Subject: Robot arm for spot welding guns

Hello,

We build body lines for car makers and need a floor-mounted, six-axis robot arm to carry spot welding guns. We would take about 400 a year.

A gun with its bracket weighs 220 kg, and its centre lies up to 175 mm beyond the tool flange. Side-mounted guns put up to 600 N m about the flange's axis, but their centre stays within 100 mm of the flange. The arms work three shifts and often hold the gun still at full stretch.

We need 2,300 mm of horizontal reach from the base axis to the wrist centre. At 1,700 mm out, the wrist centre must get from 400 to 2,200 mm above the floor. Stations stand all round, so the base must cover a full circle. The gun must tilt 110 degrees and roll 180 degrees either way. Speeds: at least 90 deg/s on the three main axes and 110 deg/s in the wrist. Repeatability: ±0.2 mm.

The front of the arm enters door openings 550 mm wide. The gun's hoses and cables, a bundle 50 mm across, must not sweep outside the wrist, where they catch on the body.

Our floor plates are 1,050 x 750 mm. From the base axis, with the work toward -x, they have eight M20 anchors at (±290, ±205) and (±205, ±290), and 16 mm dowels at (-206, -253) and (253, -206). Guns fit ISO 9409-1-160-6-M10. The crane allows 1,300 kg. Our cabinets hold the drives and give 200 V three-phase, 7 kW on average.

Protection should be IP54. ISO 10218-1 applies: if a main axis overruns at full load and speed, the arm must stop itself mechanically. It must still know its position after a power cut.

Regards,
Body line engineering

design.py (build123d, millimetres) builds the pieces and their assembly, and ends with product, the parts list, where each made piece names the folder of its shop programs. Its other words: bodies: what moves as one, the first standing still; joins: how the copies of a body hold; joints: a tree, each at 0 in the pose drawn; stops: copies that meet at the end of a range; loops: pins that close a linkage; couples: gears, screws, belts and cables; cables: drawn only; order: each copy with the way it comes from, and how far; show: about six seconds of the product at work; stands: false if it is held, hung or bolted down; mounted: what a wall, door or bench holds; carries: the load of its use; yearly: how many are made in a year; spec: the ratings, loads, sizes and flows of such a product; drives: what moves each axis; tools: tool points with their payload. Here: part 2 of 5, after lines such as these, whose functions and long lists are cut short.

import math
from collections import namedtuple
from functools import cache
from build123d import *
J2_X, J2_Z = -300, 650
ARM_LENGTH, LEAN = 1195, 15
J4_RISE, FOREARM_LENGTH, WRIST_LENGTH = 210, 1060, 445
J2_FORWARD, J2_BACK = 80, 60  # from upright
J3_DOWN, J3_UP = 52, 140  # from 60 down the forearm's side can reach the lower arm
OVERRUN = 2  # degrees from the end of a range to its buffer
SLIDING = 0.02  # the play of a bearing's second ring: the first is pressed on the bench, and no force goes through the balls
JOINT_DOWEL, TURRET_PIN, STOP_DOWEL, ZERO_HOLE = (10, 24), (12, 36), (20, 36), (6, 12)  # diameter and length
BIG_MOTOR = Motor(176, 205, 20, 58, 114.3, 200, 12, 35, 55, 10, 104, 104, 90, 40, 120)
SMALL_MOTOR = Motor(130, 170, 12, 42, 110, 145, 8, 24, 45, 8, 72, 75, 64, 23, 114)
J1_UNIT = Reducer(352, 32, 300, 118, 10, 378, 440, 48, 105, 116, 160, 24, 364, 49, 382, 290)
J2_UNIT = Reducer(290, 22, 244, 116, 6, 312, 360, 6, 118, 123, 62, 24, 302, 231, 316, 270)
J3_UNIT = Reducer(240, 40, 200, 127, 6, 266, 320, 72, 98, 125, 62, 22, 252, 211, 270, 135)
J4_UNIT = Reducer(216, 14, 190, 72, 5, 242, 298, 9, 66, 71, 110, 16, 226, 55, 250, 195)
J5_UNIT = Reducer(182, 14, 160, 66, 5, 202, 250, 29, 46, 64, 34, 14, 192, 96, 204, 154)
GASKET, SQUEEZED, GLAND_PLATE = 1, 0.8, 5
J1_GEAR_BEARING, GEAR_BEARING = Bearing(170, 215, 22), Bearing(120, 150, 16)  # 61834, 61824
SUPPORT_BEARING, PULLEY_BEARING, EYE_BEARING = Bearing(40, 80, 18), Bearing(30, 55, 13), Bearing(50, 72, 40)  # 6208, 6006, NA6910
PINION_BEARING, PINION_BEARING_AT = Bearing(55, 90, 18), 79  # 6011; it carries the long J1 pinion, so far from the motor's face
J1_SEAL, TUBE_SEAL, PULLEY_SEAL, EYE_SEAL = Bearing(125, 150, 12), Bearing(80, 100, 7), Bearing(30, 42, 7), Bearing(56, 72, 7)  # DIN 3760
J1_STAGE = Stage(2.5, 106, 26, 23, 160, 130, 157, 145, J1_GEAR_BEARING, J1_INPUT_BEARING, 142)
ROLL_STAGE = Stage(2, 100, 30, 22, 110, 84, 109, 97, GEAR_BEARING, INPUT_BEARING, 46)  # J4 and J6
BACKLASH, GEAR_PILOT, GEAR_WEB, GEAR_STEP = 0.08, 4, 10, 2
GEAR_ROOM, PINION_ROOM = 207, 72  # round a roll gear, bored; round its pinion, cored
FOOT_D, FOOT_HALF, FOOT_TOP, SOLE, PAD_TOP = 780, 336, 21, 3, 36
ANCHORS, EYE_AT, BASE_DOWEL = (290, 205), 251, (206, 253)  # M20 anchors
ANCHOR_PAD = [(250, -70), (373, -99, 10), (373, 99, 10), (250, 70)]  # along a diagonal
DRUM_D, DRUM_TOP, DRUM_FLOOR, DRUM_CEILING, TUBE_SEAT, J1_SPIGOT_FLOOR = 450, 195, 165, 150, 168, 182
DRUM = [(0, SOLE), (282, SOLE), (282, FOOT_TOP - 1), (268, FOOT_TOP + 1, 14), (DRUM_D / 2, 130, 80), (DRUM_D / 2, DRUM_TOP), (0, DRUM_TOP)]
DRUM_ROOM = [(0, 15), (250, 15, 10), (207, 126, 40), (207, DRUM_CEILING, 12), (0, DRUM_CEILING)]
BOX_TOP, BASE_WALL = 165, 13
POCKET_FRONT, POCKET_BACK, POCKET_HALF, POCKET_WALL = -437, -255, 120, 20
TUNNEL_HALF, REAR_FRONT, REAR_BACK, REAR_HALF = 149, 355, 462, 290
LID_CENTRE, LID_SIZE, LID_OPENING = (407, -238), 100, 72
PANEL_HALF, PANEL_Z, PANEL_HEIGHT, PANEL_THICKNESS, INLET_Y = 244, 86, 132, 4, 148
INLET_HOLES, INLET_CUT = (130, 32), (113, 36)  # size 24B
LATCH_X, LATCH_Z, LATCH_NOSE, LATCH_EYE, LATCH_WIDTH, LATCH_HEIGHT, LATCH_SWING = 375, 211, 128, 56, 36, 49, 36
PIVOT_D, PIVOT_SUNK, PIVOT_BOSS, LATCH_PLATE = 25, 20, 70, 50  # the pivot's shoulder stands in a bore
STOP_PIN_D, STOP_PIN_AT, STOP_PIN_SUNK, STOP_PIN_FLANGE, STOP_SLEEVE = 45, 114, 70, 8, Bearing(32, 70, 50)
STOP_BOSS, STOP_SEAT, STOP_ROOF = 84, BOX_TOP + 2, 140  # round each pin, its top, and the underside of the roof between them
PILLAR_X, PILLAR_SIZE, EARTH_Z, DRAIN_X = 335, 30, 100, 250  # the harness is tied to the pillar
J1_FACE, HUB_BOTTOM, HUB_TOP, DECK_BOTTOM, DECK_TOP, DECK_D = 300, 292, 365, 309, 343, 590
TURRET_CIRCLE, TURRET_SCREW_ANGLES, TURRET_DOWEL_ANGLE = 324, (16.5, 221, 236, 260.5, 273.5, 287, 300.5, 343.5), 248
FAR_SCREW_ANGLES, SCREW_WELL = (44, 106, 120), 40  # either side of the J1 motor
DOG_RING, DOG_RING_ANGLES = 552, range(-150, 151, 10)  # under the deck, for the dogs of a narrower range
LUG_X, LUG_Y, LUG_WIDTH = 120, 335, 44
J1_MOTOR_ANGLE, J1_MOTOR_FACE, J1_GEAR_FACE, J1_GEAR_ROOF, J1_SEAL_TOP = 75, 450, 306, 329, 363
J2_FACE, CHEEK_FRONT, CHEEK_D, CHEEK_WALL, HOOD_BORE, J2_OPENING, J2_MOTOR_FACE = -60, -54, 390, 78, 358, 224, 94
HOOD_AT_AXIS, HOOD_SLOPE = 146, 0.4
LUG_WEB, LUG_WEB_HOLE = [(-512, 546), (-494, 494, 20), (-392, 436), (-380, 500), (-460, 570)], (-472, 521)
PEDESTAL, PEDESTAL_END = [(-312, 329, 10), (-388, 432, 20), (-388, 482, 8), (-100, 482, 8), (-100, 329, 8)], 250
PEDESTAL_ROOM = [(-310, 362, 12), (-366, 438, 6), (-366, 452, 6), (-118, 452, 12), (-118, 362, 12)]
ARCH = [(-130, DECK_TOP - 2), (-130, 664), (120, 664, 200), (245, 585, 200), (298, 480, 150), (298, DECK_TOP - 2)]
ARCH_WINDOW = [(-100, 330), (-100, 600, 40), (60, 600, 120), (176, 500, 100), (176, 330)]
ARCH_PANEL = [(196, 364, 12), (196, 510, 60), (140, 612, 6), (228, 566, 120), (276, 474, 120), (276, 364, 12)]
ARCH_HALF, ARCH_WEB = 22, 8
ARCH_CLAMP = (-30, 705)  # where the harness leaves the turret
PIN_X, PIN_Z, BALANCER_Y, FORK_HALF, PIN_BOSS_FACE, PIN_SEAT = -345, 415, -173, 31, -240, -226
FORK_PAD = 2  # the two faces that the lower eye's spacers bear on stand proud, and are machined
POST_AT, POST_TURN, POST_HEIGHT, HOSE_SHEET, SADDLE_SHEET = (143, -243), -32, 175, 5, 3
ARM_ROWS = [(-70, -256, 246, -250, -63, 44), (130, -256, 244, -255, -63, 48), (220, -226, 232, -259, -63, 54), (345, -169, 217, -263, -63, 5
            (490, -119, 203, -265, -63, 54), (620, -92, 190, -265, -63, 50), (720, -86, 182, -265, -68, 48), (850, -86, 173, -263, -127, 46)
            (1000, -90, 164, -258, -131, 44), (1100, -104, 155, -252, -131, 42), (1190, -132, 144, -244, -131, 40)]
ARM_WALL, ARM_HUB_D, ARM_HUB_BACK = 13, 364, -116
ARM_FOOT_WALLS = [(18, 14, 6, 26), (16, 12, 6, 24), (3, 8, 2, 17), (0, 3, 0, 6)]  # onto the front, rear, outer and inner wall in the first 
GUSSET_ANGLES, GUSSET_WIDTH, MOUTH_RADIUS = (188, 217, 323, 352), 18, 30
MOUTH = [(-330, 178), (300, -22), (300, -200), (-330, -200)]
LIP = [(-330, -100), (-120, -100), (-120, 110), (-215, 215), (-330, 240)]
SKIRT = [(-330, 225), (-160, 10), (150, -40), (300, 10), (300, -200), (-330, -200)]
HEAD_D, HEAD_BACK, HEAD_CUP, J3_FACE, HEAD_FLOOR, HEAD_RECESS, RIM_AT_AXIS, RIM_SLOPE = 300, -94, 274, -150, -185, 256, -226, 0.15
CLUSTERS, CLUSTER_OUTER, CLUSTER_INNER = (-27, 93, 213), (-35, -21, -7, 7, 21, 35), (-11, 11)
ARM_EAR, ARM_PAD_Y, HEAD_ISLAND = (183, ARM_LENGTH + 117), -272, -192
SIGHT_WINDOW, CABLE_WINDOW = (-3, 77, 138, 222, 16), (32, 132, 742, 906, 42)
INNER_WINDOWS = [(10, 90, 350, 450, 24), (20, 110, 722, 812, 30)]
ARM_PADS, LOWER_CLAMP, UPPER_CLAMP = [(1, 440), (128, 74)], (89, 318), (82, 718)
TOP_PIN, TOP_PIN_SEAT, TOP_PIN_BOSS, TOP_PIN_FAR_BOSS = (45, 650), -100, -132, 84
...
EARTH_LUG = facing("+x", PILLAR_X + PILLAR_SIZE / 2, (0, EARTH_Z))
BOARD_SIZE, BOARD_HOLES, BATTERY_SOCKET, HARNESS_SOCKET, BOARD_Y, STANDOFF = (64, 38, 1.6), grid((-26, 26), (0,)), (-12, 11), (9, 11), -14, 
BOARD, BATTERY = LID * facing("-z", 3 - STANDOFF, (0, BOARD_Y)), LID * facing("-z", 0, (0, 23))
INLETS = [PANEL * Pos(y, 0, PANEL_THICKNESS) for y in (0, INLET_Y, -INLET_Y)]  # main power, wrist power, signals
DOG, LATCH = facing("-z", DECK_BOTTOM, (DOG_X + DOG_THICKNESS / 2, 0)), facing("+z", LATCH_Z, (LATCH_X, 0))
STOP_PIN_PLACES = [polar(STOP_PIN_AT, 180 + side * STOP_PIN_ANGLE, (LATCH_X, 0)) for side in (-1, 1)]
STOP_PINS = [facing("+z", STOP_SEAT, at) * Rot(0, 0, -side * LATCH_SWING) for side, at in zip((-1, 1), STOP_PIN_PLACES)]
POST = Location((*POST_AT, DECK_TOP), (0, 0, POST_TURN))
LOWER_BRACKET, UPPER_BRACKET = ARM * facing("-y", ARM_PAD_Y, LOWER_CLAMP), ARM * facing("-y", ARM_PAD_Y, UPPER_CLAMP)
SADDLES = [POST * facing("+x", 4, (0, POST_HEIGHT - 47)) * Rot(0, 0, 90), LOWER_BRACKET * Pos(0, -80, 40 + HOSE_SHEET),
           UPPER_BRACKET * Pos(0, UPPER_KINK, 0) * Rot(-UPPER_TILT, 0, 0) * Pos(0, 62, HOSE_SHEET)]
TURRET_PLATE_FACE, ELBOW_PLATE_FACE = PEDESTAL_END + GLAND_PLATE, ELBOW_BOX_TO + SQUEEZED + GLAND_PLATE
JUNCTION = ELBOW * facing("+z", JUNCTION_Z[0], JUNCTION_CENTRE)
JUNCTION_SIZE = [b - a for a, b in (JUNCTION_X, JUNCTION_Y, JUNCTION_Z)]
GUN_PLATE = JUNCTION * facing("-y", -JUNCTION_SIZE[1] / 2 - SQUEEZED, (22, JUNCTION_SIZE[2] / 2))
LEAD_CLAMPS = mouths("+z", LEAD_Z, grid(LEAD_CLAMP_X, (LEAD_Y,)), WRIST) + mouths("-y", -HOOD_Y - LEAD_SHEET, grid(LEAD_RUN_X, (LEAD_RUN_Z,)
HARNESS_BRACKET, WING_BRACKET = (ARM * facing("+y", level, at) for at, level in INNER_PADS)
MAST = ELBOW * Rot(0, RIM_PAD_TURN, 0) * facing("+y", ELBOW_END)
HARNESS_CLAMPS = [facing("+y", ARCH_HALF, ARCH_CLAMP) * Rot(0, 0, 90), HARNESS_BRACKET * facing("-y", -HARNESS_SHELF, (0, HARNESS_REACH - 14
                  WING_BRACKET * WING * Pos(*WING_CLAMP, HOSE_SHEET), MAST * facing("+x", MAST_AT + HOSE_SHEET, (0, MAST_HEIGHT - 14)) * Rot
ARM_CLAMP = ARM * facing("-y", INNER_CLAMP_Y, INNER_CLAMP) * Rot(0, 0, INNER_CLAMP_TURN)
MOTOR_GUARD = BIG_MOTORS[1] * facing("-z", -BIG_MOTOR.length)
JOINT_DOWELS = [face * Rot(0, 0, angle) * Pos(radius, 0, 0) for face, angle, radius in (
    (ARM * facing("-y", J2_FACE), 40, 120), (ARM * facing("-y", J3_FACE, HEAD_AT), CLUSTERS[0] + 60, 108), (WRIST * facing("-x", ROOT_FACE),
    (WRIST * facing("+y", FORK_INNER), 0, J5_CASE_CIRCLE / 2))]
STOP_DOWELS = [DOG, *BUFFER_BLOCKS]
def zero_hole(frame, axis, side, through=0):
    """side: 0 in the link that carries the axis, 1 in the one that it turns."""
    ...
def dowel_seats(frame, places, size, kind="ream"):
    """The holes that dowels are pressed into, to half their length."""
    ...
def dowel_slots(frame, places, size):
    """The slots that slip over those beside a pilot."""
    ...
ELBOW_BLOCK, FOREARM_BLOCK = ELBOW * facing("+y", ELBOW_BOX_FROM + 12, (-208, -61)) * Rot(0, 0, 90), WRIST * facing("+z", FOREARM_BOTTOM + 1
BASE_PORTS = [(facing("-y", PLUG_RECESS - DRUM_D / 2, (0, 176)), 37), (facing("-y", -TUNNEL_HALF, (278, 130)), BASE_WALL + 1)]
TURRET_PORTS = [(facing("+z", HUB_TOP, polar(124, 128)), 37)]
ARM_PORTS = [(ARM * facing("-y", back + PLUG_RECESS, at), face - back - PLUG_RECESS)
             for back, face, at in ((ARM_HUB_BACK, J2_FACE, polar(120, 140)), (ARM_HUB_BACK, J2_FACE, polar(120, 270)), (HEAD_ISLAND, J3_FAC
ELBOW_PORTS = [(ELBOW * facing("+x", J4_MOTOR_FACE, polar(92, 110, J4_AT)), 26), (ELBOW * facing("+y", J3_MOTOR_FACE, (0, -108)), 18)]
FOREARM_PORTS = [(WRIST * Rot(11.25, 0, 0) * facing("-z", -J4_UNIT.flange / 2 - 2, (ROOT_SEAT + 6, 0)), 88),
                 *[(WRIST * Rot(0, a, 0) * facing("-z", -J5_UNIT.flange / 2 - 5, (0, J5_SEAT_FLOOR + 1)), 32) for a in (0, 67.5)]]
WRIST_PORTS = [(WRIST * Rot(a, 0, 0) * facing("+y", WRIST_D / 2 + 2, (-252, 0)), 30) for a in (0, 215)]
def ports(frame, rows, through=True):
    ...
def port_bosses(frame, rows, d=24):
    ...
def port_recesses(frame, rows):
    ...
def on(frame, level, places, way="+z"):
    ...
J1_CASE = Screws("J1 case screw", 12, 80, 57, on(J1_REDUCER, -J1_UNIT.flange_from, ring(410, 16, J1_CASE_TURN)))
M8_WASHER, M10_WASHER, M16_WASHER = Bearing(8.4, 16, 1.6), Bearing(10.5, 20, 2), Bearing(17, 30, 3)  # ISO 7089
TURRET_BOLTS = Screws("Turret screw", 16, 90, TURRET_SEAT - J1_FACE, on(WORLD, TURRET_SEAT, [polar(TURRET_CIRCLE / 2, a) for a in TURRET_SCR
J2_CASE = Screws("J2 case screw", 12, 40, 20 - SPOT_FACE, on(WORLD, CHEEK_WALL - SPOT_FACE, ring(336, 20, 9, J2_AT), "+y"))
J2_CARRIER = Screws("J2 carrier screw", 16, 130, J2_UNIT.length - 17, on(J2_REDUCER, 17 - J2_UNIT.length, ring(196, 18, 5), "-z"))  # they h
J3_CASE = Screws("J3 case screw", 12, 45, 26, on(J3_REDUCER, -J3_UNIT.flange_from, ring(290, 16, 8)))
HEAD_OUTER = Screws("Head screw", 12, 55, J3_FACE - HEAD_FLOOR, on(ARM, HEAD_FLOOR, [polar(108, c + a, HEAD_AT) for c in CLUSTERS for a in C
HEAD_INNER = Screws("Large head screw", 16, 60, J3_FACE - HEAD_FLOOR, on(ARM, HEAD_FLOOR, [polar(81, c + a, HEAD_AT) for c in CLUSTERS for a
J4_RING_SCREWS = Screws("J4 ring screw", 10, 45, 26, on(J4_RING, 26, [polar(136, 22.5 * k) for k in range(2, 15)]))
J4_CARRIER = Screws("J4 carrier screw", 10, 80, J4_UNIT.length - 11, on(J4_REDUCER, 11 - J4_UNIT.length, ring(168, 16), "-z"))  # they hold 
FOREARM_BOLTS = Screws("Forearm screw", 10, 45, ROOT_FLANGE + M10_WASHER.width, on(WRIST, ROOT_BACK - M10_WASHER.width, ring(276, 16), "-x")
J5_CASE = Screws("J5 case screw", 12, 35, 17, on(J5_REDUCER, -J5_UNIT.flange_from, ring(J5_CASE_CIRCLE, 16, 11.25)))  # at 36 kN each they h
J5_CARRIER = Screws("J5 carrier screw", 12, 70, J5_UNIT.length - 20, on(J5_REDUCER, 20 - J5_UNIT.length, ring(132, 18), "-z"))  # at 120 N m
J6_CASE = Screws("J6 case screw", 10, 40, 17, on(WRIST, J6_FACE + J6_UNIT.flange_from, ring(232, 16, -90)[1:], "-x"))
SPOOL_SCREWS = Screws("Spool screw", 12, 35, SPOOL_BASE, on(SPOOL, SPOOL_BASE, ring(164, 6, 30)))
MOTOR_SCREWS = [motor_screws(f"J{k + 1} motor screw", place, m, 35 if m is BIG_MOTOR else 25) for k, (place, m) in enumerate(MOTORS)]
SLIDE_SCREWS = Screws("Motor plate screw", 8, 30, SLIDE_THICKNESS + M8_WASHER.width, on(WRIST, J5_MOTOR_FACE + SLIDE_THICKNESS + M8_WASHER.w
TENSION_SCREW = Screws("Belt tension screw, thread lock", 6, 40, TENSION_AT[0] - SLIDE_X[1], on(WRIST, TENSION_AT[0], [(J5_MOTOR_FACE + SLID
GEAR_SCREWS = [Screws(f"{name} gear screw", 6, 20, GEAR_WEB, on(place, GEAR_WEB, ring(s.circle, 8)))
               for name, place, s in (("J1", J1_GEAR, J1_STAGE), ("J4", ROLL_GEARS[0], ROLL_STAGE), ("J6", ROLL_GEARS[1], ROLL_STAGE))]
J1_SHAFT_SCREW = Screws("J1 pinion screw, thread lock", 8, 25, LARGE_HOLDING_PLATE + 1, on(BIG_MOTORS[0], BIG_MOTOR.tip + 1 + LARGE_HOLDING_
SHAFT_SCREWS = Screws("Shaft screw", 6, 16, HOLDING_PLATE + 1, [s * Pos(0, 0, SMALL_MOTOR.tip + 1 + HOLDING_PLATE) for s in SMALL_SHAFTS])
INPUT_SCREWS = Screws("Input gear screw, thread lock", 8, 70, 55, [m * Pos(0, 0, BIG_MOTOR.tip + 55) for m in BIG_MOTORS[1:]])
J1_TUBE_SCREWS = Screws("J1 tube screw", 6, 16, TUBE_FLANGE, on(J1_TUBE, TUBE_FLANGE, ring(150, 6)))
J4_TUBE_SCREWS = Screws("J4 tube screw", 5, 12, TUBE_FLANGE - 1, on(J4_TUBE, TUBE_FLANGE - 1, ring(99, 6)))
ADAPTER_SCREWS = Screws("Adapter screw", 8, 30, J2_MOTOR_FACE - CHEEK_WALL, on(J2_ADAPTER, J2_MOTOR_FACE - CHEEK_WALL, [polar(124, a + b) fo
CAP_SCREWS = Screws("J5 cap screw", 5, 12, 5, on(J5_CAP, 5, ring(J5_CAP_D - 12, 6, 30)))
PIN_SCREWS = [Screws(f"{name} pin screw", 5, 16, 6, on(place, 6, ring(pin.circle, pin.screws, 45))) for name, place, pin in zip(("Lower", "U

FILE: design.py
SUPPORT_SCREWS = Screws("Support arm screw", 10, 35, SUPPORT_THICKNESS, on(WRIST, FORK_NEAR - SUPPORT_THICKNESS, grid((314,), (-122, -98, 66, 90)), "-y"))
SUPPORT_PIN_SCREWS = Screws("Support pin screw", 5, 30, SUPPORT_THICKNESS, on(SUPPORT_PIN, -SUPPORT_THICKNESS, ring(30, 4), "-z"))
BUFFER_SCREWS = Screws("Buffer block screw", 10, 60, BUFFER_BLOCK[2], [s for block in BUFFER_BLOCKS for s in on(block, BUFFER_BLOCK[2], grid((-20, 20), (-13, 13)))])
DOG_SCREWS = Screws("Dog screw", 16, 45, 26, on(DOG, 26, grid((0,), (-85, -55, 55, 85))))
STOP_PIN_SCREWS = Screws("Stop pin screw", 6, 20, STOP_PIN_FLANGE, [s for pin in STOP_PINS for s in on(pin, STOP_PIN_FLANGE, ring(60, 2))])
FRONT_SCREWS = Screws("Front cover screw", 8, 16, 3, on(WORLD, BOX_TOP, grid((-423, -272), (-108, 108))))
LID_SCREWS = Screws("Battery lid screw", 5, 10, 3 + SQUEEZED, on(LID, 3, grid((-43, 43), (-43, 43))))
PANEL_SCREWS = Screws("Panel screw", 6, 12, PANEL_THICKNESS, on(PANEL, PANEL_THICKNESS, grid([(PANEL_HALF - 10) * k / 3 for k in (-3, -1, 1, 3)], (-56, 56))))
EARTH_SCREW = Screws("Earth screw", 6, 10, 1, on(EARTH_LUG, 1, [(0, 0)]))
INLET_SCREWS = Screws("Inlet screw", 4, 8, 4, [s for inlet in INLETS for s in on(inlet, 4, grid(*[(-v / 2, v / 2) for v in INLET_HOLES]))])
BOARD_SCREWS = Screws("Board screw", 3, 6, BOARD_SIZE[2], on(BOARD, BOARD_SIZE[2], BOARD_HOLES))
BATTERY_SCREWS = Screws("Battery screw", 3, 6, 3, on(BATTERY, 3, grid((-27, 27), (0,))))
TURRET_PLATE_SCREWS = Screws("Turret plate screw", 6, 12, GLAND_PLATE, on(WORLD, TURRET_PLATE_FACE, [(-316, 353), (-210, 353), (-109, 353), (-109, 461), (-210, 461), (-377, 445)], "+y"))
ELBOW_PLATE_SCREWS = Screws("Elbow plate screw", 5, 12, GLAND_PLATE + SQUEEZED, on(ELBOW, ELBOW_PLATE_FACE, grid((-262, -150), (-142, -61, 21)), "+y"))
POST_SCREWS = Screws("Post screw", 8, 16, HOSE_SHEET, on(POST, HOSE_SHEET, grid((-42,), (-18, 18))))
BRACKET_SCREWS = Screws("Arm bracket screw", 8, 16, HOSE_SHEET, [s for place in (LOWER_BRACKET, UPPER_BRACKET) for s in on(place, HOSE_SHEET, grid((-22, 22), (0,)))])
HARNESS_BRACKET_SCREWS = Screws("Harness bracket screw", 8, 16, HOSE_SHEET, [s for place in (HARNESS_BRACKET, WING_BRACKET) for s in on(place, HOSE_SHEET, grid((-28, 28), (0,)))])
MAST_SCREWS = Screws("Elbow bracket screw", 8, 16, HOSE_SHEET, on(MAST, HOSE_SHEET, [polar(RIM_PAD_CIRCLE / 2, k * RIM_PAD_PITCH) for k in (-1, 0, 1)]))
HARNESS_CLAMP_SCREWS = Screws("Harness clamp screw, thread lock", 6, 35, TRUNK_CLAMP[2], [s for clamp in HARNESS_CLAMPS for s in on(clamp, TRUNK_CLAMP[2], grid((0,), CLAMP_HOLES))])
ARM_CLAMP_SCREWS = Screws("Inner clamp screw, thread lock", 6, 35, ARM_INNER_FACE - INNER_CLAMP_Y, on(ARM_CLAMP, INNER_CLAMP_Y - ARM_INNER_FACE, grid((0,), CLAMP_HOLES), "-z"))
GUARD_SCREWS = Screws("Motor guard screw", 4, 8, 2, on(MOTOR_GUARD, 2, grid((60, 78), (49,))))
SADDLE_SCREWS = Screws("Saddle screw", 5, 8, SADDLE_SHEET, [s for saddle in SADDLES for s in on(saddle, SADDLE_SHEET, grid((-36, 36), (0,)))])
SHELF_SCREWS = Screws("Shelf screw", 8, 16, 4, on(ELBOW, ELBOW_SIDE - 4, grid((-150, -82), (322, 348)), "-y"))
HOSE_BRACKET_SCREWS = Screws("Hose bracket screw, thread lock", 4, 8, 4, on(ELBOW, SHELF_Z + 8, grid((1,), (-246, -214))))
JUNCTION_FOOT_SCREWS = Screws("Junction bracket screw", 8, 16, 4, on(ELBOW, ELBOW_TOP + 4, grid((-160,), (-60, -10, 20, 50))))
JUNCTION_SCREWS = Screws("Junction box screw", 6, 12, 4, on(ELBOW, JUNCTION_X[0] - 4, grid((-204, -52), (392, 428)), "-x"))
JUNCTION_LID_SCREWS = Screws("Junction lid screw", 5, 12, 2 + SQUEEZED, on(JUNCTION, JUNCTION_SIZE[2] + SQUEEZED + 2, grid((-70, 70), (-127.5, -42.5, 42.5, 127.5)) + grid((0,), (-127.5, 127.5))))
GUN_PLATE_SCREWS = Screws("Gun plate screw", 5, 16, GLAND_PLATE + SQUEEZED, on(GUN_PLATE, GLAND_PLATE, grid((-38, 38), (-26, 26))))
J4_COVER_SCREWS = Screws("J4 cover screw", 6, 12, 2, on(ELBOW, J4_COVER_X[0] - 2, [(164, 343), (199, 299)], "-x") + on(ELBOW, J4_COVER_TOP + 2, [J4_COVER_PROP]))
ELBOW_BLOCK_SCREWS = Screws("Elbow block screw", 4, 10, 4, on(ELBOW_BLOCK, 4, grid((-67, 67), (0,))))
FOREARM_BLOCK_SCREWS = Screws("Forearm block screw", 4, 10, 4, on(FOREARM_BLOCK, 4, grid((-50, 50), (0,))))
OVAL_LINE = math.degrees(math.atan2(OVAL_REAR[1], OVAL_REAR[0]))
BELT_COVER_SCREWS = Screws("Belt cover screw", 5, 12, 3, on(WRIST, CHEEK_FACE + 3, [
    *[polar(100, OVAL_LINE + a) for a in (135, 180, 225)], *[polar(100, OVAL_LINE + a, OVAL_REAR) for a in (-45, 0, 45)],
    *turned(grid([math.hypot(*OVAL_REAR) * k / 6 for k in range(7)], (-100, 100)), OVAL_LINE)], "+y"))
SIDE_COVER_SCREWS = Screws("Side cover screw", 6, 12, 2, on(WRIST, FOREARM_TOP + 2, grid((372, 471), (-137,))) + on(WRIST, FOREARM_BOTTOM - 2, grid((366, 482), (-144,)), "-z"))
GUIDE_SCREWS = Screws("Hose guide screw", 5, 16, GUIDE_FLANGE + 2, on(WRIST, GUIDE_SEAT - GUIDE_FLANGE - 2, grid((112,), (-34, -14)) + [(-80, 0)], "-x"))
HOOD_SCREWS = Screws("Hood screw", 6, 12, 2, on(WRIST, WRIST_TOP + 2, grid((-124,), (-48, 48))) + on(WRIST, -HOOD_Y - 2, [(-129, 128)], "-y"))
# Their threads take a hose clamp or an earth strap: in the wrist's notch, on its far side, and on the base's rear box.
BLANKING_SCREWS = Screws("Blanking screw", 6, 8, 0, on(WRIST, NOTCH_Y, [(-162, 126)], "-y") + on(WRIST, J5_FACE - 1, grid((-165,), (14, 32)), "+y") + on(WORLD, BOX_TOP, [(388, -42)]))
ZERO_COVER_SCREWS = Screws("Zeroing cover screw", 4, 8, 2, on(WRIST, J5_ZERO_EAR[1] + 2, grid((J5_ZERO_X - 2,), (-12, 12)), "+y"))
WRIST_COVER_SCREWS = Screws("Wrist cover screw", 6, 12, 2, on(WRIST, WRIST_COVER_X - 2, grid((-150,), (-54, 28)), "-x"))
J6_COVER_SCREWS = Screws("J6 cover screw", 6, 12, 2, [s for way, side in (("-y", -1), ("+y", 1)) for s in on(WRIST, side * (PEDESTAL_HALF + 2), grid((-197,), (-158, -128)), way)])
LEAD_BRACKET_SCREWS = Screws("Lead bracket screw", 5, 12, LEAD_SHEET, on(WRIST, FORK_NEAR - LEAD_SHEET, grid((314,), (8, 36)), "-y") +
                             on(WRIST, -HOOD_Y - LEAD_SHEET, grid((-129, -103), (LEAD_SCREW_Z,)), "-y"))
LEAD_CLAMP_SCREWS = Screws("Lead clamp screw", 5, 12, LEAD_SHEET, [clamp * facing("-z", -LEAD_SHEET) for clamp in LEAD_CLAMPS])
TURRET_DOWEL = facing("+z", J1_FACE) * Rot(0, 0, TURRET_DOWEL_ANGLE) * Pos(TURRET_CIRCLE / 2, 0, 0)
SUPPORT_DOWELS = on(WRIST, FORK_NEAR, grid((331,), (-110, 78)), "-y")
# Cable tie mounts inside the covers, for the lines of a tool; each is held by one screw from outside.
TIE_SEATS = [WRIST * facing("-y", SIDE_COVER_Y - 2, (444, 0)), WRIST * facing("-y", WRIST_COVER_Y - 2, (-266, 0)), WRIST * facing("+z", WRIST_COVER_RIM + 2, (-255, -146)),
             WRIST * facing("-z", -WRIST_COVER_RIM - 2, (-255, -146)), WRIST * facing("-y", -HOOD_Y - 2, (80, 87)), WRIST * facing("-y", -PEDESTAL_HALF - 2, (67, -183))]
TIE_SCREWS = Screws("Tie mount screw", 5, 8, 2, TIE_SEATS)
SHELF_TIE_SCREWS = Screws("Shelf mount screw", 5, 10, 4, on(ELBOW, SHELF_Z + 60, grid((60,), (-248, -226))))


# ================================================================ castings; where bosses meet walls the corners are left sharp
# The seats of sheet covers, brackets and plugs stay as cast.
def motor_seat(m, at=(0, 0), angle=0):
    return square(m.square - 2, 24, at, angle)


def stop_lug(buffer, side, angle, centre, length=55):
    """The lug that one end of a buffer meets. buffer: its middle, from the axis; angle: how the arm then stands."""
    x, z, out = buffer[0] + side * (BUFFER_BLOCK[0] / 2 + BUFFER_LENGTH), buffer[1], math.copysign(1, buffer[1])
    return outline(turned([(x, z - 85 * out), (x, z + 16 * out, 5), (x + side * (length - 22), z + 8 * out, 12), (x + side * length, z - 110 * out)], angle, centre))


BASE_CLAMPS = tapped(mouths("+z", FOOT_TOP, grid((-60, -20, 20, 60), (-318, 318))), 8, FOOT_TOP - SOLE, True)  # holes named CLAMPS also bolt a casting down for machining
BASE_HOLES = [
    *plain(mouths("+z", PAD_TOP, [(sx * a, sy * b) for a, b in (ANCHORS, ANCHORS[::-1]) for sx, sy in grid((-1, 1), (-1, 1))]), 22, PAD_TOP),
    *plain(mouths("+z", PAD_TOP, turned([BASE_DOWEL], 180) + turned([BASE_DOWEL], 270)), 16, PAD_TOP, kind="ream"),
    *BASE_CLAMPS, *tapped(LIFTING_EYES, 20, PAD_TOP, True), *tapped([LATCH * Pos(0, 0, -PIVOT_SUNK)], 20, 31), *STOP_PIN_SCREWS.taps(WORLD), *BLANKING_SCREWS.taps(WORLD)[3:], *ports(WORLD, BASE_PORTS),
    *plain(mouths("-z", SOLE, [(DRAIN_X, 0)]), 12, BASE_WALL), *EARTH_SCREW.taps(WORLD), *zero_hole(WORLD, 1, 0),
    *J1_CASE.taps(WORLD), *J1_TUBE_SCREWS.taps(WORLD), *FRONT_SCREWS.taps(WORLD), *LID_SCREWS.taps(WORLD), *PANEL_SCREWS.taps(WORLD, BASE_WALL)]

@cache
def base_casting():
    w = BASE_WALL
    with BuildPart() as base:
        pad("z", circles(FOOT_D) & oblong(-FOOT_D, FOOT_D, -FOOT_HALF, FOOT_HALF), SOLE, FOOT_TOP, edge=4)
        pad("z", oblong(200, REAR_FRONT + 20, -REAR_HALF + 1, REAR_HALF - 1), SOLE, FOOT_TOP - 1)
        for angle in (45, 135, 225, 315):
            pad("z", outline(turned(ANCHOR_PAD, angle)), 0, PAD_TOP)
        spin(DRUM)
        pad("z", oblong(POCKET_FRONT, -150, -POCKET_HALF, POCKET_HALF, 4), SOLE, BOX_TOP)
        pad("z", outline([(150, -TUNNEL_HALF), (REAR_FRONT, -TUNNEL_HALF, 14), (REAR_FRONT, -REAR_HALF, 7), (REAR_BACK, -REAR_HALF, 7),
                          (REAR_BACK, REAR_HALF, 7), (REAR_FRONT, REAR_HALF, 7), (REAR_FRONT, TUNNEL_HALF, 14), (150, TUNNEL_HALF)]), SOLE, BOX_TOP, edge=3)
        # fork pocket and the rebate of its cover
        pocket("x", oblong(POCKET_WALL - POCKET_HALF, POCKET_HALF - POCKET_WALL, FOOT_TOP + 3, BOX_TOP + 20, 10), POCKET_FRONT, POCKET_BACK - 12)
        pocket("z", oblong(POCKET_FRONT - 5, POCKET_BACK, -POCKET_HALF - 5, POCKET_HALF + 5), BOX_TOP - 3, BOX_TOP)
        # cable room, tunnel and rear box
        spin(DRUM_ROOM, mode=Mode.SUBTRACT)
        pocket("x", oblong(w - TUNNEL_HALF, TUNNEL_HALF - w, 16, BOX_TOP - 17, 12), 100, REAR_FRONT + 30)
        pocket("y", oblong(REAR_FRONT + w, REAR_BACK - w, 17, BOX_TOP - 16, 8), w - REAR_HALF, REAR_HALF - w)
        pocket("x", oblong(24 - PANEL_HALF, PANEL_HALF - 24, PANEL_Z - 44, PANEL_Z + 44, 12), REAR_BACK - 20, REAR_BACK)
        pocket("z", square(LID_OPENING, 5, LID_CENTRE), BOX_TOP - 30, BOX_TOP)
        pad("z", oblong(LATCH_X - 90, LATCH_X + 20, 4 - TUNNEL_HALF, TUNNEL_HALF - 4, 10), STOP_ROOF, BOX_TOP - 10)
        pad("z", circles(PIVOT_BOSS, (LATCH_X, 0)), STOP_ROOF - 2, LATCH_Z)
        pad("z", square(PILLAR_SIZE, 5, (PILLAR_X, 0)), SOLE + 5, BOX_TOP - 10)
        pad("z", circles(STOP_BOSS, *STOP_PIN_PLACES), STOP_SEAT, STOP_SEAT - STOP_PIN_SUNK - w - 5, edge=10)
        seat("z", (LATCH_X, 0), LATCH_Z, (PIVOT_D, LATCH_Z - PIVOT_SUNK, 0.5))
        for at in STOP_PIN_PLACES:
            seat("z", at, STOP_SEAT, (STOP_PIN_D, STOP_SEAT - STOP_PIN_SUNK - 2, 1), (STOP_PIN_D - 6, STOP_SEAT - STOP_PIN_SUNK - 6))
        port_recesses(WORLD, BASE_PORTS[:1])
        # seats of the reducer and the cable tube
        seat("z", (0, 0), DRUM_TOP, (J1_UNIT.body, J1_SPIGOT_FLOOR, 1), (J1_UNIT.body - 8, DRUM_FLOOR))
        pad("z", circles(176), DRUM_FLOOR - 1, TUBE_SEAT)
        seat("z", (0, 0), TUBE_SEAT, (J1_SEAL.bore, DRUM_CEILING - 1, 1))
    return base.part


def make_base():
    with BuildPart() as base:
        add(base_casting())
        drill(BASE_HOLES)
    return base.part


DECK_CLAMPS = tapped(mouths("+z", DECK_TOP, [polar(262, a) for a in (-110, -18, 18, 24, 30, 36, 42, 104)]), 8, DECK_TOP - DECK_BOTTOM, True)
ARCH_CLAMPS = plain(mouths("-y", -ARCH_WEB, grid((248,), (440, 470))), 9, 2 * ARCH_WEB)
TURRET_DOWEL_HOLE = plain([TURRET_DOWEL * Rot(180, 0, 0)], TURRET_PIN[0] - 1, HUB_TOP - J1_FACE) + dowel_slots(WORLD, [TURRET_DOWEL], TURRET_PIN)
TURRET_SEATS = TURRET_BOLTS.spot_faced(WORLD, 32, M16_WASHER.width) + J2_CASE.spot_faced(WORLD, 20)
TURRET_HOLES = [
    *TURRET_SEATS, *TURRET_DOWEL_HOLE, *DECK_CLAMPS, *ARCH_CLAMPS, *tapped(mouths("+z", DECK_TOP, [(180, -152)]), 10, 15), *zero_hole(WORLD, 1, 1, DECK_TOP - DECK_BOTTOM), *zero_hole(WORLD, 2, 0, 13),
    *dowel_seats(WORLD, STOP_DOWELS[:1], STOP_DOWEL), *tapped(mouths("-z", DECK_BOTTOM, [polar(DOG_RING / 2, a) for a in DOG_RING_ANGLES]), 12, 18), *HARNESS_CLAMP_SCREWS.taps(WORLD)[:2],
    *tapped([facing(way, side * LUG_Y, (x, (DECK_TOP + DECK_BOTTOM) / 2)) for way, side in (("-y", -1), ("+y", 1)) for x in (-LUG_X, LUG_X)], 20, 30),
    *MOTOR_SCREWS[0].taps(WORLD), *ADAPTER_SCREWS.taps(WORLD, 14), *PIN_SCREWS[0].taps(WORLD), *DOG_SCREWS.taps(WORLD), *POST_SCREWS.taps(WORLD),
    *TURRET_PLATE_SCREWS.taps(WORLD), *ports(WORLD, TURRET_PORTS)]
J1_BEARING_TOP = J1_GEAR_FACE + J1_STAGE.width - GEAR_PILOT + GEAR_STEP + J1_GEAR_BEARING.width
PINION_SEAT = J1_MOTOR_FACE - PINION_BEARING_AT + 2, J1_MOTOR_FACE - PINION_BEARING_AT - PINION_BEARING.width - 2


@cache
def turret_casting():
    r, back, near, far = CHEEK_D / 2, J2_FACE + J2_UNIT.flange_to, BALANCER_Y - FORK_HALF, BALANCER_Y + FORK_HALF
    with BuildPart() as turret:
        # shoulder cheek with its slanted motor hood
        spin([(0, CHEEK_FRONT), (r, CHEEK_FRONT, 3), (r - 2, 44), (r - 8, PEDESTAL_END - 5), (0, PEDESTAL_END - 5)], "y", J2_AT)
        pocket("x", outline([(HOOD_AT_AXIS + HOOD_SLOPE * 220, J2_Z - 220), (HOOD_AT_AXIS - HOOD_SLOPE * 220, J2_Z + 220), (300, J2_Z + 220), (300, J2_Z - 220)]), -520, -80)
        pocket("z", square(CHEEK_D, 0, (J2_X, 0)), J2_Z + r - 3, J2_Z + r + 1)  # the flat that it stands on while its underside is machined
        pad("y", outline(PEDESTAL), CHEEK_FRONT + 2, PEDESTAL_END)
        pad("y", outline([(-440, 520), (-386, 436), (-101, 436), (-101, 640), (-300, 640)]), CHEEK_FRONT + 3, 60)
        pad("y", stop_lug(J2_BUFFER, -1, J2_FORWARD + OVERRUN, J2_AT, 60), CHEEK_FRONT + 1, -8)
        pad("y", stop_lug(J2_BUFFER, 1, -J2_BACK - OVERRUN, J2_AT), CHEEK_FRONT + 4, -8)
        pad("y", outline(LUG_WEB) - circles(20, LUG_WEB_HOLE), -42, -22)
        # arch over the cable way, and the ear of the harness clamp
        pad("y", outline(ARCH) - outline(ARCH_WINDOW), -ARCH_HALF, ARCH_HALF)
        pad("y", oblong(ARCH_CLAMP[0] - 51, ARCH_CLAMP[0] + 51, 640, ARCH_CLAMP[1] + 14, 8), 0, ARCH_HALF)
        for side in (-1, 1):
            pocket("y", outline(ARCH_PANEL), side * ARCH_HALF, side * ARCH_WEB, edge=3)
        # deck with its four lifting lugs and the balancer's fork
        lug = [(LUG_X - 70, 270), (LUG_X - LUG_WIDTH / 2, 300, 20), (LUG_X - LUG_WIDTH / 2, LUG_Y, 4), (LUG_X + LUG_WIDTH / 2, LUG_Y, 4), (LUG_X + LUG_WIDTH / 2, 270, 30), (LUG_X + 80, 200)]
        deck = circles(DECK_D) + [outline([(sx * a, sy * b, *c) for a, b, *c in lug][::sx * sy]) for sx, sy in grid((-1, 1), (-1, 1))]
        deck += [outline([(-320, -238, 10), (-150, -238), (-150, 130), (-305, 130, 20)]), oblong(250, 302, -40, 40, 12)]
        pad("z", deck, DECK_BOTTOM, DECK_TOP)
        pad("y", circles(112, PIN_AT), near, near - 18, edge=3)
        pad("y", circles(104, PIN_AT), near - 10, PIN_BOSS_FACE, edge=4)
        pad("y", outline([(PIN_X - 40, PIN_Z - 30), (-322, DECK_BOTTOM + 2), (-110, DECK_BOTTOM + 2), (-110, DECK_TOP + 2), (PIN_X + 22, PIN_Z + 44)]), PIN_BOSS_FACE + 5, near - 4)
        pad("y", circles(92, PIN_AT), far, CHEEK_FRONT + 4)
        pad("y", outline([(PIN_X - 32, PIN_Z - 26), (-318, DECK_BOTTOM + 3), (-215, DECK_BOTTOM + 3), (-215, DECK_TOP + 2), (PIN_X + 26, PIN_Z + 32)]), far + 4, far + 46)
        pocket("y", circles(EYE_D + 20, PIN_AT), near, far)
        pocket("y", circles(EYE_D + 20, PIN_AT) - circles(THRUST_D, PIN_AT), near - FORK_PAD, far + FORK_PAD)
        # connector room in the pedestal
        pocket("y", outline(PEDESTAL_ROOM), PEDESTAL_END, -34)
        pocket("y", outline([(-175, 440), (-121, 440), (-121, 545, 6), (-135, 545, 6), (-175, 490, 20)]), -31, 44)
        pocket("x", oblong(-26, 70, 374, 448, 20), -130, -95)
        spin([(0, HUB_BOTTOM), (222, HUB_BOTTOM, 4), (222, DECK_TOP - 1), (200, DECK_TOP + 1, 20), (186, HUB_TOP), (0, HUB_TOP)])
        pad("z", motor_seat(BIG_MOTOR, J1_MOTOR_AT, J1_MOTOR_ANGLE), DECK_TOP - 5, J1_MOTOR_FACE)
        pocket("z", circles(SCREW_WELL, *[polar(TURRET_CIRCLE / 2, a) for a in FAR_SCREW_ANGLES[:2]]), HUB_TOP, 500)  # room for a key on a long extension
        pocket("z", circles(SCREW_WELL + 6, polar(TURRET_CIRCLE / 2, FAR_SCREW_ANGLES[2])), HUB_TOP, 500)
        # J1 gear room and seats
        seat("z", (0, 0), HUB_BOTTOM, (J1_UNIT.head, J1_FACE, 1), (278, J1_GEAR_ROOF), (J1_GEAR_BEARING.outside + SLIDING, J1_BEARING_TOP, 1), (196, J1_BEARING_TOP + 1),
             (J1_SEAL.outside, J1_SEAL_TOP, 1), (J1_SEAL.outside - 5, HUB_TOP))
        seat("z", J1_MOTOR_AT, J1_MOTOR_FACE, (BIG_MOTOR.spigot, J1_MOTOR_FACE - 5, 1), (110, PINION_SEAT[0]), (PINION_BEARING.outside + SLIDING, PINION_SEAT[1], 1), (78, J1_FACE + 5))
        # J2 seats and the balancer pin's bore
        seat("y", J2_AT, CHEEK_FRONT, (J2_UNIT.flange + 6, back), (J2_UNIT.body, back + 6, 1))
        seat("y", J2_AT, PEDESTAL_END + 1, (HOOD_BORE, CHEEK_WALL), (J2_OPENING, back, 1))
        seat("y", PIN_AT, PIN_BOSS_FACE, (LOWER_PIN.flange + 4, PIN_SEAT), (EYE_BEARING.bore, PIN_SEAT + PIN_LENGTH + 2, 1), (EYE_BEARING.bore - 6, PIN_SEAT + PIN_LENGTH + 8))
    return turret.part


def make_turret():
    with BuildPart() as turret:
        add(turret_casting())
        drill(TURRET_HOLES)
    return turret.part


ARM_CLAMPS, EAR_HOLE = plain(mouths("+y", J2_FACE, [polar(171, a) for a in (230, 290)]), 9, 28), plain(mouths("-y", -184, [ARM_EAR]), 24, 28)  # two in the hub's rim
HEAD_PAD = Location((0, 0, ARM_LENGTH), (0, -HEAD_PAD_ANGLE, 0)) * facing("+x", HEAD_D / 2 + 4, (HEAD_PAD_Y, 0))
ARM_DOWELS = dowel_slots(ARM, JOINT_DOWELS[:2], JOINT_DOWEL)
ARM_HOLES = [
    *ARM_DOWELS, *dowel_seats(ARM, STOP_DOWELS[1:], STOP_DOWEL), *zero_hole(ARM, 2, 1), *zero_hole(ARM, 3, 0), *HARNESS_BRACKET_SCREWS.taps(ARM),
    *ARM_CLAMP_SCREWS.clear(ARM), *tapped(mouths("+y", INNER_BOSS_Y, INNER_BOSSES) + on(HEAD_PAD, 0, grid((0,), (-12, 12))), 6, 10),
    *J2_CARRIER.taps(ARM), *HEAD_OUTER.clear(ARM), *HEAD_INNER.clear(ARM), *PIN_SCREWS[1].taps(ARM), *BUFFER_SCREWS.taps(ARM), *BRACKET_SCREWS.taps(ARM, 28),
    *tapped(mouths("-y", ARM_PAD_Y, [(x + side * 28, z) for x, z in ARM_PADS for side in (-1, 1)]), 8, 10),
    *ARM_CLAMPS, *EAR_HOLE, *ports(ARM, ARM_PORTS)]


def cluster_pocket(angle):
    """Round one cluster of the head's screws."""
    return outline(turned([(*polar(190, -48), 0), (*polar(94, -46), 12), (*polar(88, -27), 12), (*polar(66, -22), 12), (*polar(66, 22), 12), (*polar(88, 27), 12), (*polar(94, 46), 12),
                           (*polar(190, 48), 0), (220, 0)], angle, HEAD_AT))


@cache
def arm_casting():
    r, near, (ex, ez) = HEAD_D / 2, BALANCER_Y - FORK_HALF, ARM_EAR
    rim = [(RIM_AT_AXIS + RIM_SLOPE * rise, ARM_LENGTH + rise) for rise in (-260, 200)]
    extra = ARM_FOOT_WALLS + [(0, 0, 0, 0)] * len(ARM_ROWS)
    room = [(z, front + a, rear - b, outer + c, inner - e, corner) for (z, front, rear, outer, inner, corner), (a, b, c, e) in zip(ARM_ROWS, extra)]
    with BuildPart() as arm:
        add(flowing("z", ARM_ROWS, 20))
        with BuildPart(mode=Mode.SUBTRACT):  # the balancer's pocket and the cable way
            add(flowing("z", room, 17, ARM_WALL, ARM_ROWS[0][0] - 1, ARM_LENGTH - 110))
            pocket("y", outline(LIP), ARM_HUB_BACK - 6, 0)
        with BuildPart(mode=Mode.SUBTRACT):
            pad("y", outline(MOUTH), -300, ARM_HUB_BACK - 6, edge=MOUTH_RADIUS)
            pad("y", outline(SKIRT), -300, 0)
            for window in (SIGHT_WINDOW, CABLE_WINDOW):
                pad("y", oblong(*window), -280, -225)
            for window in INNER_WINDOWS:
                pad("y", oblong(*window), -40, -150)
        with BuildPart():
            # shoulder hub, head and lifting ear
            spin([(0, J2_FACE + 4), (156, J2_FACE + 4), (160, J2_FACE), (ARM_HUB_D / 2, J2_FACE), (ARM_HUB_D / 2, -84, 4), (158, -88, 10), (148, ARM_HUB_BACK, 5), (0, ARM_HUB_BACK)], "y")
            for angle in GUSSET_ANGLES:
                extrude(Rot(0, -angle, 0) * outline([(140, -80), (140, ARM_HUB_BACK + 2), (152, ARM_HUB_BACK + 2), (178, -80)]), GUSSET_WIDTH / 2, both=True)
            spin([(0, HEAD_BACK), (r, HEAD_BACK, 3), (r + 2, -262), (0, -262)], "y", HEAD_AT)
            pad("y", outline([(ex - 113, ez - 17), (ex - 113, ez + 35), (ex + 20, ez + 26, 20), (ex + 24, ez - 12, 20), (ex - 46, ez - 68)]), -184, -156)
            # clamp pads, buffer pads and cable ears
            for x, z in [*ARM_PADS, LOWER_CLAMP, UPPER_CLAMP]:
                pad("y", oblong(x - 42, x + 42, z - 13, z + 13, 6), ARM_PAD_Y, -245 if z < 400 else -257)
            for (x, z), level in INNER_PADS:
                pad("y", oblong(x - 42, x + 42, z - 11, z + 11, 6), level, level - 21)
            extrude(ARM.inverse() * ARM_CLAMP * oblong(-13, 13, -51, 51, 6), -10)
            pad("y", circles(20, *INNER_BOSSES), -138, INNER_BOSS_Y, edge=3)
            extrude(HEAD_PAD * oblong(-9, 9, -22, 22, 5), -10)
            for (x, z), level in ((J2_BUFFER, J2_BUFFER_Y), (J3_BUFFER, J3_BUFFER_Y)):
                pad("y", oblong(x - 34, x + 34, z - 26, z + 26, 6), level, level - 34)
            pad("x", oblong(-246, -216, 706, 730, 8), 170, 228, edge=4)
            pad("y", oblong(214, 268, 138, 176, 10), -206, -236)
            # bosses of the balancer's upper pin
            pad("y", circles(108, TOP_PIN), -68, TOP_PIN_BOSS)
            pad("y", circles(TOP_PIN_FAR_BOSS, TOP_PIN), near, -257)
        with BuildPart(mode=Mode.SUBTRACT):  # the head's slanted rim, its recess and the cable slot
            spin([(0, HEAD_FLOOR), (HEAD_RECESS / 2 - 2, HEAD_FLOOR), (HEAD_RECESS / 2 - 2, HEAD_ISLAND - 2), (HEAD_RECESS / 2 + 8, -270), (0, -270)], "y", HEAD_AT)
            pocket("y", circles(HEAD_RECESS + 20, HEAD_AT) - [cluster_pocket(a) for a in CLUSTERS], HEAD_FLOOR, HEAD_ISLAND)
            pad("x", outline([*rim, (-300, rim[1][1]), (-300, rim[0][1])]), -200, 200)
            pad("z", oblong(-22, 78, -226, -196, 14), ARM_LENGTH - 170, ARM_LENGTH - 95)
        port_recesses(ARM, ARM_PORTS)
        with BuildPart(mode=Mode.SUBTRACT):  # seats of the two reducers and the pin
            spin(steps(J2_FACE + 4, (J2_UNIT.head, J2_FACE, 1), (150, -102)), "y")
            spin(steps(HEAD_BACK, (HEAD_CUP, J3_FACE + 4), (J3_UNIT.head, J3_FACE, 1), (90, J3_FACE - 16)), "y", HEAD_AT)
            spin(steps(-50, (UPPER_PIN.flange + 4, TOP_PIN_SEAT), (UPPER_PIN.collar, near, 1),
                       (EYE_BEARING.bore, TOP_PIN_SEAT - PIN_LENGTH - 2, 1), (EYE_BEARING.bore - 6, TOP_PIN_SEAT - PIN_LENGTH - 8)), "y", TOP_PIN)
    return arm.part


def make_lower_arm():
    with BuildPart() as arm:
        add(arm_casting())
        drill(ARM_HOLES)
    return arm.part


J3_BUFFER_FROM_AXIS = (J3_BUFFER[0], J3_BUFFER[1] - ARM_LENGTH)
ELBOW_HOLES = [
    *J3_CASE.taps(ELBOW), *MOTOR_SCREWS[2].taps(ELBOW, 18), *MOTOR_SCREWS[3].taps(ELBOW), *J4_RING_SCREWS.taps(ELBOW), *ELBOW_PLATE_SCREWS.taps(ELBOW),
    *SHELF_SCREWS.taps(ELBOW), *JUNCTION_FOOT_SCREWS.taps(ELBOW), *J4_COVER_SCREWS.taps(ELBOW, 12)[:2], *J4_COVER_SCREWS.taps(ELBOW, 16)[2:],
    *ELBOW_BLOCK_SCREWS.taps(ELBOW)[:1], *ELBOW_BLOCK_SCREWS.taps(ELBOW, 12)[1:],  # the first ends in a stop lug
    *MAST_SCREWS.taps(ELBOW), *ports(ELBOW, ELBOW_PORTS), *zero_hole(ELBOW, 3, 1), *zero_hole(ELBOW, 4, 0)]


def gear_levels(face, stage):
    """Where the bearing of a gear that is screwed on at face begins and ends, and where the tube's seal ends."""
    shoulder = face + stage.width - GEAR_PILOT + GEAR_STEP
    return shoulder, shoulder + stage.bearing.width, shoulder + stage.bearing.width + 1 + TUBE_SEAL.width


def gear_room(axis, centre, face, stage, mouth, end):
    """Room for a roll gear, the seats of its bearing and of the tube's seal, and the way out."""
    shoulder, bearing_end, seal_end = gear_levels(face, stage)
    seat(axis, centre, *mouth, (GEAR_ROOM, shoulder), (stage.bearing.outside + SLIDING, bearing_end, 1), (136, bearing_end + 1), (TUBE_SEAL.outside, seal_end, 1), (88, end))


def elbow_box_opening():
    x0, _, z0, z1, corner = ELBOW_BOX
    return oblong(x0 + 14, -162, z0 + 14, z1 - 14, corner)

@cache
def elbow_casting():
    _, x1, z0, *_ = ELBOW_BOX
    tail = J3_FACE + J3_UNIT.length + 2
    with BuildPart() as elbow:
        # J4 gear case, its top pad, the shelf's wall, and the ear and the prop of the motor cover
        pad("x", outline(J4_HOUSING), RING_BACK + 4, J4_MOTOR_FACE - 3)
        pad("x", circles(RING_D - 6, J4_AT), RING_BACK, RING_BACK + 30, edge=8)
        pad("y", oblong(J4_ZERO_PADS[1][0] - 10, J4_ZERO_PADS[1][0] + 10, J4_RISE - 24, J4_RISE + 24, 6), J4_ZERO_PADS[1][1], -135)
        pad("x", circles(120, J4_AT) + circles(26, polar(92, 110, J4_AT)), RING_BACK + 10, J4_MOTOR_FACE)
        pad("x", circles(112, J4_AT), RING_BACK + 10, J4_MOTOR_FACE + 4)
        pad("x", motor_seat(SMALL_MOTOR, J4_MOTOR_AT), J4_MOTOR_FACE - 26, J4_MOTOR_FACE)
        pad("z", oblong(RING_BACK + 6, -143, -112, 66, 8), 340, ELBOW_TOP)
        pad("y", outline([(-196, 220), (-140, 220), (-60, 296, 10), (-60, 364, 10), (-196, 364, 10)]), -134, -119)
        pad("y", oblong(-168, -64, 306, 362, 8), ELBOW_SIDE, -125)
        pad("x", outline([(60, 270), (J4_COVER_Y - 5, 270), (J4_COVER_Y - 5, J4_COVER_TOP - 44), (170, J4_COVER_TOP - 4), (60, J4_COVER_TOP - 4)]), J4_COVER_X[0], J4_MOTOR_FACE)
        pad("z", oblong(J4_COVER_X[0] + 4, J4_COVER_PROP[0] + 12, J4_COVER_PROP[1] - 12, J4_COVER_PROP[1] + 12, 5), J4_COVER_TOP - 16, J4_COVER_TOP)
        pad("y", outline([(-200, 12), (-30, 100), (-30, 150), (-150, 166), (-200, 166)]), ELBOW_FACE + 2, 4)
        # the two stop lugs, and the web of the rear one
        pad("y", outline([(-60, 140), (-14, 178), (78, 212, 10), (112, 196, 10), (146, 50), (0, 50)]), ELBOW_FACE + 2, -19)
        for side, angle in ((-1, -LEAN - J3_DOWN - OVERRUN), (1, J3_UP + OVERRUN - LEAN)):
            pad("y", stop_lug(J3_BUFFER_FROM_AXIS, side, angle, (0, 0), 56), -112, -21)
        seat("y", (0, 0), ELBOW_FACE, (ELBOW_D + 10, -160))
        # J3 drum and the connector box
        spin([(0, ELBOW_FACE), (ELBOW_D / 2, ELBOW_FACE), (ELBOW_D / 2, -18, 20), (141, 6, 20), (139, ELBOW_END, 4), (0, ELBOW_END)], "y")
        sector = outline([(0, 0), *[polar(ELBOW_D, side * RIM_PAD_HALF - RIM_PAD_TURN) for side in (-1, 1)]])
        pad("y", circles(ELBOW_D - 2) & sector, ELBOW_FACE + 10, ELBOW_END)
        pad("y", oblong(*ELBOW_BOX), ELBOW_BOX_TO, ELBOW_BOX_FROM, edge=4)
        pad("y", oblong(x1 - 20, 0, z0 + 1, -60), ELBOW_BOX_FROM + 1, 30)
        pocket("y", elbow_box_opening(), ELBOW_BOX_TO, ELBOW_BOX_FROM + 12)
        seat("y", (0, 0), ELBOW_BOX_TO + 1, (250, J3_MOTOR_FACE), (BIG_MOTOR.spigot, tail, 1))
        seat("y", (0, 0), ELBOW_FACE, (J3_UNIT.body, tail, 1))
        gear_room("x", J4_AT, J4_GEAR_FACE, ROLL_STAGE, (RING_BACK, (RING_PILOT, RING_BACK + 6, 1)), J4_MOTOR_FACE + 4)
        seat("x", J4_MOTOR_AT, J4_MOTOR_FACE, (SMALL_MOTOR.spigot, J4_MOTOR_FACE - 4, 1), (PINION_ROOM, -198))
    return elbow.part


def make_elbow_housing():
    with BuildPart() as elbow:
        add(elbow_casting())
        drill(ELBOW_HOLES)
    return elbow.part


FOREARM_DOWELS = plain(within(WRIST, SUPPORT_DOWELS), 8, 14, False, "ream") + dowel_slots(WRIST, JOINT_DOWELS[2::3], JOINT_DOWEL)
SLIDE_HOLES, CAP_TAPS = SLIDE_SCREWS.taps(WRIST, SLIDE_BOSS), CAP_SCREWS.taps(WRIST, BELT_FLOOR - J5_SEAT_FLOOR)
FOREARM_HOLES = [
    *FOREARM_BOLTS.clear(WRIST, M10_WASHER.width), *J4_TUBE_SCREWS.taps(WRIST), *J5_CASE.taps(WRIST), *CAP_TAPS, *BELT_COVER_SCREWS.taps(WRIST),
    *SLIDE_HOLES, *TENSION_SCREW.clear(WRIST), *SUPPORT_SCREWS.taps(WRIST), *FOREARM_DOWELS, *LEAD_BRACKET_SCREWS.taps(WRIST)[:2],
    *zero_hole(WRIST, 4, 1), *zero_hole(WRIST, 5, 0, J5_ZERO_EAR[1] - J5_ZERO_EAR[0]), *ZERO_COVER_SCREWS.taps(WRIST),
    *SIDE_COVER_SCREWS.taps(WRIST, 12), *GUIDE_SCREWS.taps(WRIST, 17), *FOREARM_BLOCK_SCREWS.taps(WRIST, 12), *ports(WRIST, FOREARM_PORTS, False)]


def cheek_oval(grow):
    return oval((0, 0), OVAL_FRONT_D + 2 * grow, OVAL_REAR, OVAL_REAR_D + 2 * grow)


def slide_bay(grow, front, rear=600):
    """The rear end of the belt's room."""
    with BuildSketch() as bay:
        add(cheek_oval(grow) & oblong(front, rear, -200, 200))
        fillet(bay.vertices().sort_by(Axis.X)[:2], 12)
    return bay.sketch


GUIDE_WAY = tuple(-v for v in GUIDE_DRAW)


def funnel(wall):
    """Sections of the way that lifts the hoses over the J5 motor."""
    ends = (HOSE_WINDOW, Pos(GUIDE_SEAT, 0, 0)), (HOSE_THROAT, Location(point("y", 0, THROAT_LIP), (0, -THROAT_TILT, 0)))
    return [place * (Plane.YZ * oblong(a0 + wall, a1 - wall, b0 + wall, b1 - wall, r - wall)) for (a0, a1, b0, b1, r), place in ends]


@cache
def forearm_casting():
    x, z = J5_MOTOR
    with BuildPart() as forearm:
        add(flowing("x", FOREARM_ROWS, 20))
        with BuildPart():
            spin([(0, ROOT_BACK - 48), (106, ROOT_BACK - 48), (ROOT_COLLAR / 2, ROOT_BACK - 10), (ROOT_COLLAR / 2, ROOT_BACK), (J4_UNIT.flange / 2, ROOT_BACK), (J4_UNIT.flange / 2, ROOT_FACE), (0, ROOT_FACE)], "x")
            pad("y", oblong(J4_ZERO_PADS[0][0] - 10, J4_ZERO_PADS[0][0] + 10, -22, 22, 6), -100, J4_ZERO_PADS[0][1])
            # motor room, the seat of the support arm and the ledges of the side cover
            pad("y", oblong(x - 60, x + 86, z - 79, 40, 24), -60, 150)
            pad("y", oblong(FORK_ROOT - 5, x + 88, FOREARM_BOTTOM + 6, FOREARM_TOP - 4, 14), FORK_NEAR + 1, -50)
            pad("y", oblong(FORK_ROOT - 8, 342, FOREARM_BOTTOM + 2, FOREARM_TOP, 6), FORK_NEAR, -80)
            for level in (FOREARM_BOTTOM, FOREARM_TOP - 12):
                pad("z", oblong(352, 496, LEDGE_Y, -70, 8), level, level + 12)
        pocket("z", outline([(100, -200), (FORK_ROOT, -200), (FORK_ROOT, FORK_INNER + 3, 80), (100, FORK_INNER + 3)]), -200, 200)
        with BuildPart():  # belt cheek
            pad("y", oval((0, 0), J5_UNIT.flange, OVAL_REAR, OVAL_REAR_D + 10), FORK_INNER + 2, CHEEK_FACE - 6, edge=9)
            pad("y", cheek_oval(1), 190, CHEEK_FACE)
            pad("y", circles(J5_UNIT.flange - 2), FORK_INNER, 140)
            pad("y", oblong(J5_ZERO_X - 12, -110, -18, 18, 8), *J5_ZERO_EAR)
            extrude(WRIST.inverse() * TENSION_SCREW.seats[0] * circles(20), -12)
            port_bosses(WRIST, FOREARM_PORTS[1:])
        port_bosses(WRIST, FOREARM_PORTS[:1], 18)
        with BuildPart(mode=Mode.SUBTRACT):  # hose way and motor room
            add(flowing("x", FOREARM_ROWS, 12, FOREARM_WALL, GUIDE_SEAT + 17, ROOT_WALL))
            pad("y", oblong(0, ROOT_FACE, -200, 200), J5_MOTOR_FACE - 15, -200, Mode.INTERSECT)
            pocket("y", circles(24, *SLIDE_BOLTS), J5_MOTOR_FACE - SLIDE_BOSS, J5_MOTOR_FACE)
            pad("y", oblong(x - 68 - SLIDE_TRAVEL, x + 68 + SLIDE_TRAVEL, z - 69, z + 69, 14), FORK_NEAR - 1, J5_MOTOR_FACE + 3)
            pad("y", oblong(x - 62, x + 66, z, FOREARM_TOP - 16, 12), FORK_NEAR - 1, -40)
            pad("y", oblong(GUIDE_SEAT + 19, x - 60, -84, 50, 12), FORK_NEAR - 1, -70)
        with BuildPart(mode=Mode.SUBTRACT):
            pad("y", cheek_oval(-13), CHEEK_FACE, BELT_FLOOR)
            pad("y", oblong(150, 250, 70, 94, 11), FORK_INNER - 20, FORK_INNER + 14)
            pad("y", oblong(236, GUIDE_SEAT + 3, -106, 58, 20), BELT_FLOOR, J5_MOTOR_FACE - 3)
            spin(steps(FORK_INNER, (J5_UNIT.body, J5_SEAT_FLOOR, 1)), "y")
            spin(steps(BELT_FLOOR, (J5_OPENING, 150, 1)), "y")
            pad("y", slide_bay(-13, SLIDE_X[0] - 8), J5_MOTOR_FACE, BELT_FLOOR)
            extrude(Pos(GUIDE_SEAT, 0, 0) * (Plane.YZ * oblong(-90, 125, -71, 63, 40)), 80, dir=GUIDE_WAY)
            loft(funnel(-1))
            spin(steps(ROOT_FACE, (J4_UNIT.body, ROOT_FLOOR, 1), (132, ROOT_SEAT), (TUBE_SEAL.bore, ROOT_WALL - 1, 1)), "x")
    return forearm.part


def make_forearm():
    with BuildPart() as forearm:
        add(forearm_casting())
        drill(FOREARM_HOLES)
    return forearm.part


WRIST_DOWEL = dowel_slots(WRIST, JOINT_DOWELS[3:4], JOINT_DOWEL)
WRIST_HOLES = [
    *WRIST_DOWEL, *zero_hole(WRIST, 5, 1), *zero_hole(WRIST, 6, 0),
    *J6_CASE.taps(WRIST), *J5_CARRIER.taps(WRIST, J5_FACE - J5_SCREW_BOSS), *MOTOR_SCREWS[5].taps(WRIST), *HOOD_SCREWS.taps(WRIST, 14)[:2], *HOOD_SCREWS.taps(WRIST, HOOD_Y + WRIST_NEAR + 14)[2:],
    *WRIST_COVER_SCREWS.taps(WRIST, 14), *BLANKING_SCREWS.taps(WRIST, 10)[:1], *BLANKING_SCREWS.taps(WRIST)[1:3],
    *J6_COVER_SCREWS.taps(WRIST), *LEAD_BRACKET_SCREWS.taps(WRIST, 16)[2:], *ports(WRIST, WRIST_PORTS)]


def j6_motor_seat():
    """It is narrower beside the J5 wall, where the cutter has no room."""
    return oblong(-64, J6_SEAT_CORNER[0] + 12, WRIST_BOTTOM + 4, J6_SEAT_CORNER[1] + 12, 12) + oblong(-64, 64, WRIST_BOTTOM + 4, -128, 8) + circles(121, J6_MOTOR_AT)
